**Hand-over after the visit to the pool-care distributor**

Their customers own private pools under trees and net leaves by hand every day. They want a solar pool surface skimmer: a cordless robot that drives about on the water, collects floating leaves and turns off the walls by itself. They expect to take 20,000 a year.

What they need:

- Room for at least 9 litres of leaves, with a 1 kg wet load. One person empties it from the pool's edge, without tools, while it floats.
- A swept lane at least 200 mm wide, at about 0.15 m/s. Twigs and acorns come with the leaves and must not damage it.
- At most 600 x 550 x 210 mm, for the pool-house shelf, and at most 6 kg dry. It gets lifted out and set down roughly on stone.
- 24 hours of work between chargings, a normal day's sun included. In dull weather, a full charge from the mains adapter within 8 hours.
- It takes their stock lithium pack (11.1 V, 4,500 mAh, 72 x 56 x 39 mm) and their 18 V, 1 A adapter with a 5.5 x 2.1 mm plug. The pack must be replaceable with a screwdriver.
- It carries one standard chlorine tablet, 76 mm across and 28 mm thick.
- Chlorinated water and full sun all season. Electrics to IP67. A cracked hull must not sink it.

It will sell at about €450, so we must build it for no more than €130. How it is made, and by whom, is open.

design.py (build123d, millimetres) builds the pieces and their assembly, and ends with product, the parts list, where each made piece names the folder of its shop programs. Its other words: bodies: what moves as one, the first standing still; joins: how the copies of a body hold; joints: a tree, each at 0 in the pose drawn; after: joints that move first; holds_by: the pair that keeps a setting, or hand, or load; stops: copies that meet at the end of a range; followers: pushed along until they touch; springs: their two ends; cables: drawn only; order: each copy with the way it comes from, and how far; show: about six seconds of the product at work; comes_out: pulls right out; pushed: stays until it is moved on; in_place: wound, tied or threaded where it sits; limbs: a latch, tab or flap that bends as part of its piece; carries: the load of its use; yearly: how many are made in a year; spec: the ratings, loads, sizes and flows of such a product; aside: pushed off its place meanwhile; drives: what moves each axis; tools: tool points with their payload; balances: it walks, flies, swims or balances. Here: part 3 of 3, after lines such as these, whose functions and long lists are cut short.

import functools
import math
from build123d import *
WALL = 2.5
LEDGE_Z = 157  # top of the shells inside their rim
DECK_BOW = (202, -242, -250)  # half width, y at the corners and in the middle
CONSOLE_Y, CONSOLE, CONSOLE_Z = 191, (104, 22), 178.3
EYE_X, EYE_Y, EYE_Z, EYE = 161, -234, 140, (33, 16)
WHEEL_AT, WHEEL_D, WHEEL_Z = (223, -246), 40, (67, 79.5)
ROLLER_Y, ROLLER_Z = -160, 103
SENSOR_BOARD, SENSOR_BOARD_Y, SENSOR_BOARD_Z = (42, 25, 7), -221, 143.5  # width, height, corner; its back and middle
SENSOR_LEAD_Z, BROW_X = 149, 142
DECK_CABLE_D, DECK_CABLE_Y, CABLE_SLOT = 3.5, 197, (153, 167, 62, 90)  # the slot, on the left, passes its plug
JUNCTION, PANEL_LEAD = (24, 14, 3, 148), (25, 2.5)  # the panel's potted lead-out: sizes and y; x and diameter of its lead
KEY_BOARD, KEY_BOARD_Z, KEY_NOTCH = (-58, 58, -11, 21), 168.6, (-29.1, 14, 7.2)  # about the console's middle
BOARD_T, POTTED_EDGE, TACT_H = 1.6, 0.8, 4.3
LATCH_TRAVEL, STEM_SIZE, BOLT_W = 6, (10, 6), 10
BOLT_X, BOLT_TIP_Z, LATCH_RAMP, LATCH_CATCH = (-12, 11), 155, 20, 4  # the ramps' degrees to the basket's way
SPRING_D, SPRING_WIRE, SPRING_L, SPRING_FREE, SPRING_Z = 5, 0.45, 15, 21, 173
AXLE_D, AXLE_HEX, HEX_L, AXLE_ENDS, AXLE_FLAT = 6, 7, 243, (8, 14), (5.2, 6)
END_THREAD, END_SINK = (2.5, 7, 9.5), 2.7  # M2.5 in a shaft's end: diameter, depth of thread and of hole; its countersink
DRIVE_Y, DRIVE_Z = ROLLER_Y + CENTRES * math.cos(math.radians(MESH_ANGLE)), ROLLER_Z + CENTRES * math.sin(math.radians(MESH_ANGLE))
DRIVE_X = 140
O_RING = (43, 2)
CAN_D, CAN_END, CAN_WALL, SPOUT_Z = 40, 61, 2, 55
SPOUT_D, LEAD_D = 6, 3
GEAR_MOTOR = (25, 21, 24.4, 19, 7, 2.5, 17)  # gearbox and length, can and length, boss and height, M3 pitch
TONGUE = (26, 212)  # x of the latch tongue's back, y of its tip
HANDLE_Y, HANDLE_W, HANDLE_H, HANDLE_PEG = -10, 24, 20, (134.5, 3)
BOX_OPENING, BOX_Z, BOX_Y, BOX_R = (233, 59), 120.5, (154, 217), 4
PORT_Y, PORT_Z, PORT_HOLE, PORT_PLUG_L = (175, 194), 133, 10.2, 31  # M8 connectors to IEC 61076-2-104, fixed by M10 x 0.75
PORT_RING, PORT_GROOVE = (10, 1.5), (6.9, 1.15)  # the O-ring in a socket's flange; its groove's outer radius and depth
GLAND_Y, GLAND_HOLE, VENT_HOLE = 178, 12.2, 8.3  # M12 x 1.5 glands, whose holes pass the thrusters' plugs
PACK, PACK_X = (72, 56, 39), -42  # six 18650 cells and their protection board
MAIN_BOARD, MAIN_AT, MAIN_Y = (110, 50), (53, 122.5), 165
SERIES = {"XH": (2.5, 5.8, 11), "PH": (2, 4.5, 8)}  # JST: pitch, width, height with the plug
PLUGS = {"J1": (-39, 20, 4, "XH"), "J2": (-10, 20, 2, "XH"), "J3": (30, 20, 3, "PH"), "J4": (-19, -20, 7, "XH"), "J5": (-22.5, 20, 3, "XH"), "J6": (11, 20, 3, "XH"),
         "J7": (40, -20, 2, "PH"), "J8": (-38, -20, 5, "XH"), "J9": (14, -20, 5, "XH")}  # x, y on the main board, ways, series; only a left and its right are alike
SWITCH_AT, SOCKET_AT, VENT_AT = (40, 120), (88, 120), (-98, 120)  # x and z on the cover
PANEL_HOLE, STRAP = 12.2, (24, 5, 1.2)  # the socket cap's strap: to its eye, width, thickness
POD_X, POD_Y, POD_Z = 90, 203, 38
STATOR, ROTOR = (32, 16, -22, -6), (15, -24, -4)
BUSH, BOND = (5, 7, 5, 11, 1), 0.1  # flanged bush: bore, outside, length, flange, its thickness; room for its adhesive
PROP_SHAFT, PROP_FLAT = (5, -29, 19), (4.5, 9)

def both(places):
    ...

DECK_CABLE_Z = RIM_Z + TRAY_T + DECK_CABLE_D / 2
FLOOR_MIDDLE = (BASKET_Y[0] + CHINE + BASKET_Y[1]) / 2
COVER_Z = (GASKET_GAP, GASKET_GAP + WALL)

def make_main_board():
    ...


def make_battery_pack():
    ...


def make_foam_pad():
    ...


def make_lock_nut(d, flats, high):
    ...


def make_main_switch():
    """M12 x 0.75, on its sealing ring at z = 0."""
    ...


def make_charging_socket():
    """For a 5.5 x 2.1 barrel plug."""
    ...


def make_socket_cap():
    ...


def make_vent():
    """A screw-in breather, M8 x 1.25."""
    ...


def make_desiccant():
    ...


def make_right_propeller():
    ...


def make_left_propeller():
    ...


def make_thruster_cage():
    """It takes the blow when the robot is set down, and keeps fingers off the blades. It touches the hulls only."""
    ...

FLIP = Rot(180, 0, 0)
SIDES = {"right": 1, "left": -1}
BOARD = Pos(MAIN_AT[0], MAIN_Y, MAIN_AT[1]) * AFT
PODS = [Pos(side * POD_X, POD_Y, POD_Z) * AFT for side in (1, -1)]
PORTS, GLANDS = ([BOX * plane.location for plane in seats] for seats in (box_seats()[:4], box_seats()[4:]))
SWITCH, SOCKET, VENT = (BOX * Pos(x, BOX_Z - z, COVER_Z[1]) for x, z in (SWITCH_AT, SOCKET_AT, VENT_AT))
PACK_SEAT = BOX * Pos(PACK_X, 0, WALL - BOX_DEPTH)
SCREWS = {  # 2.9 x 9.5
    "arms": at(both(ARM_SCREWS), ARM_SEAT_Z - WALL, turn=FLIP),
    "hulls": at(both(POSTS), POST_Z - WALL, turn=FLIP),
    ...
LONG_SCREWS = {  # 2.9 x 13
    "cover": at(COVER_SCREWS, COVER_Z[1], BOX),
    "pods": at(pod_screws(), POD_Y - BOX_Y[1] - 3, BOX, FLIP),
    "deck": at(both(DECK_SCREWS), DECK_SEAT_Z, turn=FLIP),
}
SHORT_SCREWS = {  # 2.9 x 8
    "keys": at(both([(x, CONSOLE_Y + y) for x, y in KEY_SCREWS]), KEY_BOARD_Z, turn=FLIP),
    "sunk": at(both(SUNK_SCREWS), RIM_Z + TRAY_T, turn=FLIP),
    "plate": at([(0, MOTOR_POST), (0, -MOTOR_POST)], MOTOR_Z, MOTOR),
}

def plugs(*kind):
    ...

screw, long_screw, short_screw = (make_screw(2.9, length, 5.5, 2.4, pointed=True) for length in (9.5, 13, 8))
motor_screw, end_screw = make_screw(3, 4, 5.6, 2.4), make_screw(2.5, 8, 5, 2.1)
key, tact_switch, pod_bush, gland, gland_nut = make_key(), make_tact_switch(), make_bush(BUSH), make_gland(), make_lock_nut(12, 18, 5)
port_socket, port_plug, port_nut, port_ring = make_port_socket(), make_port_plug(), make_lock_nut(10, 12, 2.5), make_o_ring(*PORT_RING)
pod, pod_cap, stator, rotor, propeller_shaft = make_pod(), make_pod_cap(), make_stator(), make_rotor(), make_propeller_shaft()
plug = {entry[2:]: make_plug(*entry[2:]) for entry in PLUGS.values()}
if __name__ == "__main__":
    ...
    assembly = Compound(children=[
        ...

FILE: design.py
        *[place * gland for place in GLANDS],  # Gland
        *[place * Pos(0, 0, -WALL) * gland_nut for place in GLANDS],  # Gland nut
        *[place * port_socket for place in PORTS[::2]],  # Sensor socket
        PORTS[1] * port_socket,  # Roller socket-1
        PORTS[3] * port_socket,  # Deck socket-1
        *[place * Pos(0, 0, -WALL - PORT_GROOVE[1] / 2) * port_ring for place in PORTS],  # Connector ring
        *[place * FLIP * port_nut for place in PORTS],  # Connector nut
        *[place * port_plug for place in PORTS[::2]],  # Sensor plug
        PORTS[1] * port_plug,  # Roller plug-1
        PORTS[3] * port_plug,  # Deck plug-1
        PACK_SEAT * make_battery_pack(),  # Battery pack-1
        PACK_SEAT * Pos(0, 0, PACK[2]) * make_foam_pad(),  # Foam pad-1
        BOARD * make_main_board(),  # Main board-1
        *[place * plug[2, "XH"] for place in plugs(2, "XH")],  # Plug 2 way
        *[place * plug[3, "XH"] for place in plugs(3, "XH")],  # Plug 3 way
        *[place * plug[4, "XH"] for place in plugs(4, "XH")],  # Plug 4 way
        *[place * plug[5, "XH"] for place in plugs(5, "XH")],  # Plug 5 way
        *[place * plug[7, "XH"] for place in plugs(7, "XH")],  # Plug 7 way
        *[place * plug[2, "PH"] for place in plugs(2, "PH")],  # Small plug 2 way
        *[place * plug[3, "PH"] for place in plugs(3, "PH")],  # Small plug 3 way
        SWITCH * make_main_switch(),  # Main switch-1
        SOCKET * make_charging_socket(),  # Charging socket-1
        SWITCH * Pos(0, 0, -WALL) * make_lock_nut(12, 14, 2.5),  # Switch nut-1
        SOCKET * Pos(0, 0, -WALL) * make_lock_nut(12, 14, 3),  # Socket nut-1
        SOCKET * Pos(0, 0, 2) * make_socket_cap(),  # Socket cap-1
        VENT * make_vent(),  # Vent-1
        VENT * Pos(0, 0, -WALL) * make_lock_nut(8, 12, 3.5),  # Vent nut-1
        VENT * Pos(0, -16, -WALL) * make_desiccant(),  # Desiccant-1
        *[place * pod for place in PODS],  # Pod
        *[place * pod_cap for place in PODS],  # Pod cap
        *[place * Pos(0, 0, z) * turn * pod_bush for place in PODS for z, turn in ((ROTOR[1] - 0.2 - BUSH[4], Location()), (ROTOR[2] + 0.2 + BUSH[4], FLIP))],  # Pod bush
        *[place * stator for place in PODS],  # Stator
        *[place * rotor for place in PODS],  # Rotor
        *[place * propeller_shaft for place in PODS],  # Propeller shaft
        PODS[0] * make_right_propeller(),  # Right propeller-1
        PODS[1] * make_left_propeller(),  # Left propeller-1
        Location() * make_thruster_cage(),  # Thruster cage-1
        *[place * Pos(0, 0, PROP_SHAFT[2] + 2.5) * end_screw for place in PODS],  # Propeller screw
        *[place * screw for places in SCREWS.values() for place in places],  # Screw
        *[place * long_screw for places in LONG_SCREWS.values() for place in places],  # Long screw
        *[place * short_screw for places in SHORT_SCREWS.values() for place in places],  # Short screw
    ])


# ---------------------------------------------------------------- product

GRAPHITE, GREY, BLACK, BLUE = "#3b3b3e plastic", "#7c7c7f plastic", "#1d1d1f plastic", "#4f94e0 plastic"
UP, DOWN, RIGHT, LEFT, STERN, BOWWARD = [0, 0, 1], [0, 0, -1], [1, 0, 0], [-1, 0, 0], [0, 1, 0], [0, -1, 0]
THRUSTER = "brushless wet-rotor motor 12 V 3 W 1000 rpm, epoxy-cast stator 32 x 16 and sleeved magnet rotor"
ROLLER_MOTOR = "gear motor 25 mm, 12 V 1 W, 100:1, 60 rpm, 0.1 N m, stainless shaft 4 x 20"
PORT_KINDS = {"Sensor": "5 pole", "Roller": "4 pole", "Deck": "8 pole"}


def copies(name, count):
    return [f"{name}-{k + 1}" for k in range(count)]


def screws(group):
    name, table = next(pair for pair in (("Screw", SCREWS), ("Long screw", LONG_SCREWS), ("Short screw", SHORT_SCREWS)) if group in pair[1])
    first = sum(len(table[g]) for g in list(table)[:list(table).index(group)])
    return copies(name, first + len(table[group]))[first:]


def plug_piece(ways, series):
    return f"{'Plug' if series == 'XH' else 'Small plug'} {ways} way"


def plug_name(reference):
    kind = PLUGS[reference][2:]
    return f"{plug_piece(*kind)}-{[r for r in PLUGS if PLUGS[r][2:] == kind].index(reference) + 1}"


def made(material, finish, *names, **more):
    return {name: {"folder": name.lower().replace(" ", "_"), "material": material, "finish": finish, **more} for name in names}


def bought(name, material, finish, grams, **more):
    return {"bought": name, "material": material, "finish": finish, "grams": grams, **more}


def thread(male, d, pitch, z0, z1, x=0):
    return {"male": male, "d": d, "pitch": pitch, "from": [x, 0, z0], "to": [x, 0, z1]}


def put(names, way=None, travel=40):
    return {"put": [names] if isinstance(names, str) else names, **({"from": way, "travel": travel} if way else {})}


def group(name, *steps):
    return {"group": name, "steps": list(steps)}


def lead(d, *points):
    """A cable on the frame, through (x, y, z, way) points."""
    return {"d": d, "finish": "black rubber", "through": [["frame", list(p[:3]), list(p[3])] for p in points]}


def into_plug(reference):
    x, y, _, series = PLUGS[reference]
    return MAIN_AT[0] + x, MAIN_Y + BOARD_T + SERIES[series][2], MAIN_AT[1] - y, BOWWARD


def to_port(side, row):
    """Down the shell between its posts, and round the corner into a plug on the box's end wall."""
    y, z, tail = PORT_Y[row], PORT_Z + 6 * row, PORTS[row].position.X + PORT_PLUG_L
    return [(side * LANE_X, 100, z, STERN), (side * LANE_X, y - 14, z, STERN), (side * tail, y, PORT_Z, (-side, 0, 0))]


def from_port(side, row):
    return side * (PORTS[row].position.X - WALL - 7), PORT_Y[row], PORT_Z, (-side, 0, 0)


def sensor_lead(side):
    """It passes between the roller's motor can and the ledge."""
    over = LEDGE_Z - WALL - LEAD_D / 2 - 0.4
    return lead(LEAD_D, *((side * x, y, z, STERN) for x, y, z in ((EYE_X, SENSOR_BOARD_Y, SENSOR_LEAD_Z), (EYE_X, -200, SENSOR_LEAD_Z), (166, -172, over), (166, -135, over), (LANE_X, -70, PORT_Z))), *to_port(side, 0))


def stator_lead(side):
    return [(side * POD_X, GLAND_Y, POD_Z + 12, UP), (side * POD_X, GLAND_Y, 97, UP)]


def thruster_steps(k, side):
    return group(f"{side} thruster", put(f"Pod-{k}"), put(f"Pod bush-{2 * k - 1}", STERN), put(f"Stator-{k}", STERN),
                 group(f"{side} rotor", put(f"Propeller shaft-{k}"), put(f"Rotor-{k}", BOWWARD)), put(f"@{side} rotor", STERN),
                 group(f"{side} cap", put(f"Pod cap-{k}"), put(f"Pod bush-{2 * k}", BOWWARD, 15)), put(f"@{side} cap", STERN), put(screws(f"{side} pod"), STERN),
                 put(f"{side.title()} propeller-1", STERN), put(f"Propeller screw-{k}", STERN))


def wheel_steps(k, side):
    return group(f"{side} guide", put(f"{side.title()} wheel arm-1"), group(f"{side} wheel", put(f"Wheel hub-{k}"), put(f"Tyre-{k}", DOWN)), put(f"@{side} wheel", DOWN), put(f"Wheel pin-{k}", DOWN))


def sensor_steps(k, side):
    return group(f"{side} sensor", put(f"{side.title()} sensor housing-1"), put(f"Sensor board-{k}", UP), put([f"Sensor bezel-{k}", f"Lamp lens-{k}"], BOWWARD),
                 put(copies("Sensor window", 2 * k)[-2:], BOWWARD), {"put": [f"{side.title()} sensor potting-1"], "in_place": "poured"})


def port_steps(side, *sockets):
    inward, first = [-SIDES[side], 0, 0], 2 * list(SIDES).index(side)
    outward, steps = [-v for v in inward], []
    for k, name in enumerate(sockets, first + 1):
        steps += [group(f"port {k}", put(name), put(f"Connector ring-{k}", outward, 15)), {"put": [f"@port {k}"], "path": [[12 * v for v in inward], [0, 60, 0]]}, put(f"Connector nut-{k}", outward, 15)]
    return steps


PAIRS = list(enumerate(SIDES, 1))
BASKET_OUT = TONGUE[1] - DECK_BOW[2]
LANE_X, SLOT_X = 162, -sum(CABLE_SLOT[:2]) / 2  # where the leads run

product = {
    "name": "Solar pool surface skimmer",
    "yearly": 20000,
    "pieces": {
        **made("ASA", GRAPHITE, "Right hull", "Left hull", "Right shell", "Left shell", "Right wheel arm", "Left wheel arm", "Dry box", "Box cover", "Thruster cage"),
        **made("ASA", BLACK, "Lid tray", "Seal housing", "Motor can", "Sensor bezel"),
        **made("foam", "black foam", "Right float", "Left float"),  # rigid closed-cell polyurethane foam with a moulded skin, 150 g a litre
        **made("ASA", GREY, "Deck"),
        **made("PBT-GF30", GREY, "Right sensor housing", "Left sensor housing"),
        **made("PC", "#0c0a0c plastic", "Sensor window", "Lamp lens"),
        **made("acetal (POM)", BLUE, "Latch knob"),
        **made("acetal (POM)", BLACK, "Latch bolt", "Wheel hub", "Bearing block", "Roller gear", "Pinion"),
        **made("TPU", "#4a4c50 rubber", "Tyre"),
        **made("TPE", "#2a2a2c rubber", "Paddle"),
        **made("PP", BLACK, "Basket", "Basket handle", "Tablet cap"),
        **made("PP", "#dfe4e8 plastic", "Floor mesh", "Back mesh"),  # woven filter cloth with 180 micron openings, drawn as a plain sheet
        **made("PBT-GF30", BLACK, "Pod", "Pod cap"),
        **made("PP-GF30", BLACK, "Right propeller", "Left propeller"),
        **made("silicone", "#18181a translucent rubber", "Key"),
        **made("silicone", "#18181a rubber", "Lead seal"),
        **made("silicone", "#2f6fd8 rubber", "Socket cap"),
        **made("foam", "black foam", "Foam pad", "Gasket"),  # closed-cell EPDM sponge
        **made("stainless steel 316", "stainless steel", "Wheel pin", "Motor plate"),
        **made("stainless steel 316", "stainless steel", "Roller shaft", threads=[thread(False, END_THREAD[0], 0.45, HEX_L / 2 + AXLE_ENDS[1], HEX_L / 2 + AXLE_ENDS[1] - END_THREAD[1])]),
        **made("stainless steel 316", "stainless steel", "Propeller shaft", threads=[thread(False, END_THREAD[0], 0.45, PROP_SHAFT[2], PROP_SHAFT[2] - END_THREAD[1])]),
        **made("stainless steel 304", "stainless steel", "Latch spring"),
        **made("FR4", "green", "Main board", "Sensor board", "Key board"),
        "Solar panel": bought("solar panel 18 V 18 W, ETFE laminate on glass-epoxy, potted lead-out", "FR4", "#141214 plastic", 550),
        "Battery pack": bought("lithium battery pack 11.1 V 4500 mAh, 3S2P 18650, with protection board and thermistor", "lithium cells", "#2a62b8 plastic", 290),
        "Stator": bought(THRUSTER, "epoxy, copper and steel", "black plastic", 42),
        "Rotor": bought(THRUSTER, "ferrite in PPS", "dark grey plastic", 13),
        "Gear motor": bought(ROLLER_MOTOR, "steel", "zinc steel", 68, threads=[thread(False, 3, 0.5, 0, 5, x) for x, _ in both([(GEAR_MOTOR[6] / 2, 0)])]),
        "Gear motor shaft": bought(ROLLER_MOTOR, "stainless steel 316", "stainless steel", 3),
        "Pod bush": bought("flanged plain bush 5 x 7 x 5, flange 11, PPS with PTFE, for running under water", "PPS", "dark grey plastic", 0.25),
        "Lip seal": bought("rotary shaft seal 4 x 10 x 4, FKM, stainless spring", "rubber FKM", "black rubber", 0.5),
        **{name: bought("black polyurethane potting resin", "polyurethane", "black plastic", grams) for name, grams in (("Right sensor potting", 26), ("Left sensor potting", 26), ("Key potting", 23))},
        "O-ring": {"bought": f"ORING {O_RING[0]}x{O_RING[1]}", "material": "silicone"},  # 50 Shore A
        "Connector ring": {"bought": f"ORING {PORT_RING[0]}x{PORT_RING[1]}", "material": "rubber EPDM"},
        "Gland": bought("cable gland M12 x 1.5, cable 3 to 6.5 mm, nylon, IP68, with sealing ring", "PA6", "black plastic", 3.9, threads=[thread(True, 12, 1.5, 0, -7)]),
        "Gland nut": bought("lock nut M12 x 1.5, nylon", "PA6", "black plastic", 1, threads=[thread(False, 12, 1.5, 0, -5)]),
        **{f"{kind} socket": bought(f"M8 panel socket, {poles}, rear mounting, with leads, IP67, 30 V 1.5 A", "stainless steel 316", "stainless steel", 5,
                                    threads=[thread(True, 10, 0.75, -WALL, 5.5), thread(False, 8, 1, 5.5, -1.5)]) for kind, poles in PORT_KINDS.items()},
        **{f"{kind} plug": bought(f"M8 cable plug, {poles}, moulded on its lead, IP67, 30 V 1.5 A", "PA6", "black plastic", 5, threads=[thread(True, 8, 1, 5.5, -0.5)]) for kind, poles in PORT_KINDS.items()},
        "Connector nut": bought("panel nut M10 x 0.75", "stainless steel 316", "stainless steel", 1, threads=[thread(False, 10, 0.75, 0, -2.5)]),
        "Main switch": bought("latching push switch 12 mm, 24 V 2 A, IP67, with sealing ring", "stainless steel 316", "stainless steel", 7, threads=[thread(True, 12, 0.75, 0, -12)]),
        "Switch nut": bought("panel nut M12 x 0.75", "brass", "nickel", 1.2, threads=[thread(False, 12, 0.75, 0, -2.5)]),
        "Charging socket": bought("DC barrel socket, panel 5.5 x 2.1, M12, 24 V 1 A, sealed IP67", "PA6-GF30", "black plastic", 2.5, threads=[thread(True, 12, 1, 0, -14)]),
        "Socket nut": bought("panel nut M12 x 1", "brass", "nickel", 1.5, threads=[thread(False, 12, 1, 0, -3)]),
        "Vent": bought("breather vent M8 x 1.25 with ePTFE membrane and sealing ring, IP68", "PA6", "black plastic", 0.8, threads=[thread(True, 8, 1.25, 0, -7)]),
        "Vent nut": bought("lock nut M8 x 1.25, nylon", "PA6", "black plastic", 0.3, threads=[thread(False, 8, 1.25, 0, -3.5)]),
        "Desiccant": bought("adhesive silica gel sachet 1 g", "paper", "white", 1),
        "Tact switch": bought("sealed SMD key switch, 6 mm square, 4.3 high, IP67, 12 V 50 mA", "PA6", "black plastic", 0.2),
        **{plug_piece(ways, series): bought(f"JST {series} connector, header and keyed plug, {ways} way, {3 if series == 'XH' else 2} A", "PA6", "white plastic", round((0.08 + 0.06 * ways) * SERIES[series][0], 2))
           for _, _, ways, series in PLUGS.values()},
        **{name: {"bought": size, "material": "stainless steel 316", "finish": "stainless steel"} for name, size in (
            ("Screw", "TAPPING 2.9x9.5"), ("Long screw", "TAPPING 2.9x13"), ("Short screw", "TAPPING 2.9x8"), ("Motor screw", "ISO7045 M3x4"), ("Propeller screw", "ISO7045 M2.5x8"),
            ("Gear screw", "ISO7045 M2.5x8"))},
    },
    "bodies": {
        "frame": ["Right hull-1"],
        "latch": ["Latch knob-1", "Latch bolt-1", *screws("latch")],
        "basket": ["Basket-1", "Basket handle-1", "Floor mesh-1", "Back mesh-1", "Tablet cap-1", *copies("Bearing block", 2), *screws("bearings")],
        "roller": ["Paddle-1", "Roller shaft-1", "Roller gear-1", "Gear screw-1"],
        "pinion": ["Gear motor shaft-1", "Pinion-1"],
        **{f"{side} propeller": [f"Propeller shaft-{k}", f"Rotor-{k}", f"{side.title()} propeller-1", f"Propeller screw-{k}"] for k, side in PAIRS},
        **{f"{side} wheel": [f"Wheel hub-{k}", f"Tyre-{k}"] for k, side in PAIRS},
    },
    "joins": [
        *(join for k, side in PAIRS for join in (
            [f"Tyre-{k}", f"Wheel hub-{k}", "overmould"],
            [f"Wheel pin-{k}", f"{side.title()} wheel arm-1", "press"],
            *([name, f"Sensor bezel-{k}", "glue"] for name in copies("Sensor window", 2 * k)[-2:]),
            *([name, f"{side.title()} sensor housing-1", "glue"] for name in (f"Sensor bezel-{k}", f"Lamp lens-{k}", f"{side.title()} sensor potting-1")),
            [f"Tact switch-{k}", "Key board-1", "solder"],
            [f"Stator-{k}", f"Pod-{k}", "glue"],
            [f"Rotor-{k}", f"Propeller shaft-{k}", "glue"],
            [f"Propeller screw-{k}", f"Propeller shaft-{k}", "glue"],  # medium threadlocker
            [f"Pod bush-{2 * k - 1}", f"Pod-{k}", "glue"],
            [f"Pod bush-{2 * k}", f"Pod cap-{k}", "glue"])),
        ["Key potting-1", "Deck-1", "glue"], ["Tablet cap-1", "Basket-1", "snap"],
        ["Paddle-1", "Roller shaft-1", "press"], ["Pinion-1", "Gear motor shaft-1", "press"], ["Lip seal-1", "Seal housing-1", "press"],
        ["Gear screw-1", "Roller shaft-1", "glue"],  # medium threadlocker
        ["Lead seal-1", "Motor can-1", "press"],
        *([name, "Gear motor-1", "glue"] for name in copies("Motor screw", 2)),  # medium threadlocker
        *([name, "Basket-1", "weld"] for name in ("Basket handle-1", "Floor mesh-1", "Back mesh-1")),  # ultrasonic welds
        ["Foam pad-1", "Battery pack-1", "glue"], ["Desiccant-1", "Box cover-1", "glue"],
        *([plug_name(reference), "Main board-1", "solder"] for reference in PLUGS),  # only the header is soldered, and its plug pulls out
    ],
    # The two keys travel 0.7 mm on their rubber webs, and have no joints
    "joints": [
        *({"name": f"{side} propeller", "type": "hinge", "on": "frame", "moves": f"{side} propeller", "at": [way * POD_X, POD_Y, POD_Z], "axis": STERN} for side, way in SIDES.items()),
        {"name": "basket", "type": "slide", "on": "frame", "moves": "basket", "at": [0, HANDLE_Y, LEDGE_Z], "axis": BOWWARD, "range": [0, BASKET_OUT], "comes_out": True,
         "holds_by": ["Latch bolt-1", "Basket-1"], "after": {"latch": LATCH_TRAVEL}},
        {"name": "roller", "type": "hinge", "on": "basket", "moves": "roller", "at": [0, ROLLER_Y, ROLLER_Z], "axis": RIGHT},
        {"name": "pinion", "type": "hinge", "on": "frame", "moves": "pinion", "at": [DRIVE_X, DRIVE_Y, DRIVE_Z], "axis": RIGHT},
        *({"name": f"{side} wheel", "type": "hinge", "on": "frame", "moves": f"{side} wheel", "at": [way * WHEEL_AT[0], WHEEL_AT[1], WHEEL_Z[0] + 4], "axis": UP} for side, way in SIDES.items()),
        {"name": "latch", "type": "slide", "on": "frame", "moves": "latch", "at": [0, CONSOLE_Y, CONSOLE_Z], "axis": LEFT, "range": [0, LATCH_TRAVEL]},
    ],
    # Spur gears, 1:1. The pinion's teeth drive the roller's gear, which is otherwise free: it rolls out of mesh as the basket is drawn, and back in as it is pushed home
    "followers": [{"joint": "roller", "between": ["Roller gear-1", "Pinion-1"], "pushed": True}],
    "limbs": [{"name": "socket cap", "of": "Socket cap-1", "box": [[6 - STRAP[0], -9, -6], [9, 9, 8]], "at": list((SOCKET * Pos(6 - STRAP[0], 0, 2 + STRAP[2] / 2)).position), "axis": UP, "range": [0, 90]}],
    "stops": [
        {"joint": "latch", "at": 0, "between": ["Latch knob-1", "Deck-1"]}, {"joint": "latch", "at": LATCH_TRAVEL, "between": ["Latch knob-1", "Deck-1"]},
        {"joint": "basket", "at": 0, "between": ["Basket-1", "Right shell-1"]},
    ],
    "springs": [{"copy": "Latch spring-1", "from": ["frame", [BOLT_X[0] - SPRING_L, CONSOLE_Y, SPRING_Z]], "to": ["latch", [BOLT_X[0], CONSOLE_Y, SPRING_Z]]}],

    "drives": [
        *({"joint": f"{side} propeller", "by": [f"Stator-{k}", f"Rotor-{k}"], "rated": 0.012, "peak": 0.03, "speed": 6000, "brake": False} for k, side in PAIRS),
        {"joint": "pinion", "by": ["Gear motor-1", "Gear motor shaft-1"], "rated": 0.1, "peak": 0.2, "speed": 360, "brake": False},  # peak: at its driver's current limit
    ],
    "tools": [{"on": "Basket-1", "at": [0, FLOOR_MIDDLE, 60], "payload_kg": 1}],
    "balances": True,  # it swims
    "carries": [{"on": ["Basket-1"], "newtons": 10}],
    # Rails: PV 18 V 1 A from the panel and DC 18 V 1 A from the adapter, each through a diode to the charger; BAT 11.1 V (12.6 V full), 3 A fuse;
    #   VM, 11.1 V 2 A, is BAT behind the main switch, which so cuts all three drives; 3.3 V 0.5 A from a step-down converter on VM.
    # J1 (BT1 on the board) pack and thermistor; J2 main switch; J3 charging socket; J4, by an 8-pole M8 connector: panel, two keys (start/stop, mode) and their lamps;
    # J5, J6 left and right stator, 0.5 A peak, each on a sensorless three-phase driver that detects a locked rotor;
    # J7, by a 4-pole M8 connector: gear motor, on an H-bridge that limits it to 0.2 A (0.85 W stalled); the controller reads this current, and reverses or stops a jammed roller;
    # J8, J9, by 5-pole M8 connectors: left and right infrared sensor with its lamp. There are no brakes, encoders or fans.
    "cables": [
        sensor_lead(1), lead(3, from_port(1, 0), (94, 186, 127, (-1, 1, 0)), (78, 196, 135, (-1, 0, 1)), into_plug("J9")),
        sensor_lead(-1), lead(3, from_port(-1, 0), (-95, 188, 136, (1, 1, 0.2)), (-75, 200, 140, RIGHT), (-5, 200, 142, RIGHT), into_plug("J8")),
        lead(LEAD_D, (DRIVE_X + SPOUT_Z, DRIVE_Y + 8, DRIVE_Z, STERN), (DRIVE_X + SPOUT_Z, DRIVE_Y + 30, DRIVE_Z, STERN), (175, -95, 135, (-1, 1, 0.3)), (LANE_X, -60, PORT_Z + 6, STERN), *to_port(1, 1)),
        lead(2.5, from_port(1, 1), into_plug("J7")),
        lead(3.5, *stator_lead(1), (83, 190, 110, (-0.8, 1, 0)), (70, 193, 106, (-1, -0.5, -0.4)), into_plug("J6")),
        lead(3.5, *stator_lead(-1), (-86, 192, 110, (0.6, 1, 0)), (-60, 204, 102, RIGHT), (8, 202, 102, RIGHT), into_plug("J5")),
        lead(DECK_CABLE_D, *((x, DECK_CABLE_Y, DECK_CABLE_Z, LEFT) for x in (KEY_BOARD[0] + 3, SLOT_X + 20)), *((SLOT_X, y, DECK_CABLE_Z, BOWWARD) for y in (DECK_CABLE_Y - 20, CABLE_SLOT[3])),
             (SLOT_X, CABLE_SLOT[3] - 14, LEDGE_Z - 4, DOWN), *to_port(-1, 1)),
        lead(3.5, from_port(-1, 1), (-80, 206, 139, RIGHT), (10, 206, 141, RIGHT), into_plug("J4")),
        lead(PANEL_LEAD[1], (0, JUNCTION[3] + JUNCTION[1] / 2, DECK_CABLE_Z, STERN), *((PANEL_LEAD[0], y, DECK_CABLE_Z, STERN) for y in (CONSOLE_Y - 19, CONSOLE_Y - 7))),
        lead(3, (PACK_X + PACK[0] / 2, 192, 104, RIGHT), into_plug("J1")),
        # These two are truly 120 mm long and looped, so that the cover can be laid aside before they are unplugged
        lead(2.5, (SWITCH_AT[0], BOX_Y[1] + COVER_Z[1] - 22, SWITCH_AT[1], BOWWARD), into_plug("J2")),
        lead(2.5, (SOCKET_AT[0], BOX_Y[1] + COVER_Z[1] - 18.5, SOCKET_AT[1], BOWWARD), into_plug("J3")),
    ],
    "order": [
        put(["Right shell-1", "Left shell-1"]),
        *(sensor_steps(*pair) for pair in PAIRS), put("@right sensor", UP, 50), put("@left sensor", UP, 50), put(screws("sensors"), UP),
        group("drive", put("Seal housing-1"),
              group("motor", put(["Gear motor-1", "Gear motor shaft-1"]), put("Motor plate-1", LEFT), put(copies("Motor screw", 2), LEFT)), put("@motor", RIGHT),
              put(screws("plate"), RIGHT, 60), put("Lip seal-1", LEFT), put("Pinion-1", LEFT), put("O-ring-1", RIGHT, 70),
              group("can", put("Motor can-1"), {"put": ["Lead seal-1"], "path": [[0, -8, 0], [-70, 0, 0]]}), put("@can", RIGHT, 70), put(screws("can"), RIGHT, 80)),
        {"put": ["@drive"], "path": [[0, 0, -24], [6, 0, 0], [0, 0, -110]]}, put(screws("drive"), DOWN, 100),
        # Each thruster's lead has its gland and plug on it; all leads are plugged into the board before the cover goes on
        group("stern", put("Dry box-1"), *port_steps("right", "Sensor socket-1", "Roller socket-1"), *port_steps("left", "Sensor socket-2", "Deck socket-1"),
              put(copies("Gland", 2), DOWN), {"put": copies("Gland nut", 2), "path": [[0, 0, 5.5], [0, 60, 0]]},
              *(thruster_steps(*pair) for pair in PAIRS), put("@right thruster", DOWN), put("@left thruster", DOWN), put(screws("pods"), BOWWARD, 60),
              group("controller", put("Main board-1"), put([plug_name(reference) for reference in PLUGS], STERN)), put("@controller", STERN, 60), put(screws("board"), STERN, 70),
              put("Battery pack-1", STERN, 70), put("Foam pad-1", STERN),
              group("cover", put("Box cover-1"), put(["Main switch-1", "Charging socket-1", "Vent-1"], STERN), put(["Switch nut-1", "Socket nut-1", "Vent nut-1"], BOWWARD), put("Desiccant-1", BOWWARD),
                    put("Socket cap-1", STERN), put(screws("strap"), STERN)),
              put("Gasket-1", STERN), put("@cover", STERN), put(screws("cover"), STERN)),
        put("@stern", UP, 170), put(screws("wings"), UP),
        group("deck", put("Deck-1"), put("Latch knob-1", UP), put("Latch bolt-1", DOWN), put(screws("latch"), DOWN), put("Latch spring-1", DOWN), put(copies("Key", 2), DOWN),
              group("keys", put("Key board-1"), put(copies("Tact switch", 2), UP)), put("@keys", DOWN), put(screws("keys"), DOWN),
              put("Solar panel-1", DOWN), {"put": ["Key potting-1"], "in_place": "poured"}, put("Lid tray-1", DOWN), put(screws("tray") + screws("sunk"), DOWN)),
        put("@deck", UP), put(screws("deck"), DOWN, 120),
        # The shells are still open underneath: the four outside leads are laid in them and plugged in
        *({"put": names, "path": [[side * 19, 0, 0], [0, 0, -90]]} for side, names in ((1, ["Sensor plug-1", "Roller plug-1"]), (-1, ["Sensor plug-2", "Deck plug-1"]))),
        put(["Right float-1", "Left float-1"], DOWN, 110),
        group("hulls", put(["Right hull-1", "Left hull-1"]), *(wheel_steps(*pair) for pair in PAIRS), put("@right guide", UP), put("@left guide", UP), put(screws("arms"), DOWN, 85)),
        put("@hulls", DOWN, 110), put(screws("hulls"), DOWN, 105),
        put("Thruster cage-1", DOWN, 110), put(screws("cage"), DOWN),
        group("basket", put("Basket-1"), put("Floor mesh-1", UP, 170), {"put": ["Back mesh-1"], "path": [[0, -20, 0], [0, 0, 160]]}, put("Tablet cap-1", UP, 170), put("Basket handle-1", UP),
              group("roller", put("Roller shaft-1"), put("Paddle-1", LEFT, 270), put("Bearing block-1", RIGHT), put("Bearing block-2", LEFT), put("Roller gear-1", RIGHT), put("Gear screw-1", RIGHT)),
              put("@roller", UP, 100), put(screws("bearings"), UP, 80)),
        {**put("@basket", BOWWARD, BASKET_OUT + 10), "aside": {name: [-LATCH_TRAVEL, 0, 0] for name in ("Latch knob-1", "Latch bolt-1", *screws("latch"))}},
    ],
    "show": [
        {"move": {"right propeller": -1080, "left propeller": 1080, "pinion": -360}, "seconds": 1.8, "steady": True},  # ahead, sweeping leaves aft
        {"move": {"right propeller": -360, "left propeller": 1800, "pinion": -720, "right wheel": 360, "left wheel": 360}, "seconds": 1.4, "steady": True},  # turning off a wall
        {"move": {"latch": LATCH_TRAVEL}, "seconds": 0.3}, {"move": {"basket": 300}, "seconds": 1.3}, {"move": {"basket": 0}, "seconds": 1}, {"move": {"latch": 0}, "seconds": 0.2},
    ],
    # IP67: the dry box and the motor can have seals; stators, sensor boards and key board are potted.
    "spec": {"grams": 5400, "volts": 11.1, "watts": 2.1, "run_hours": 24, "ip": 67},
}
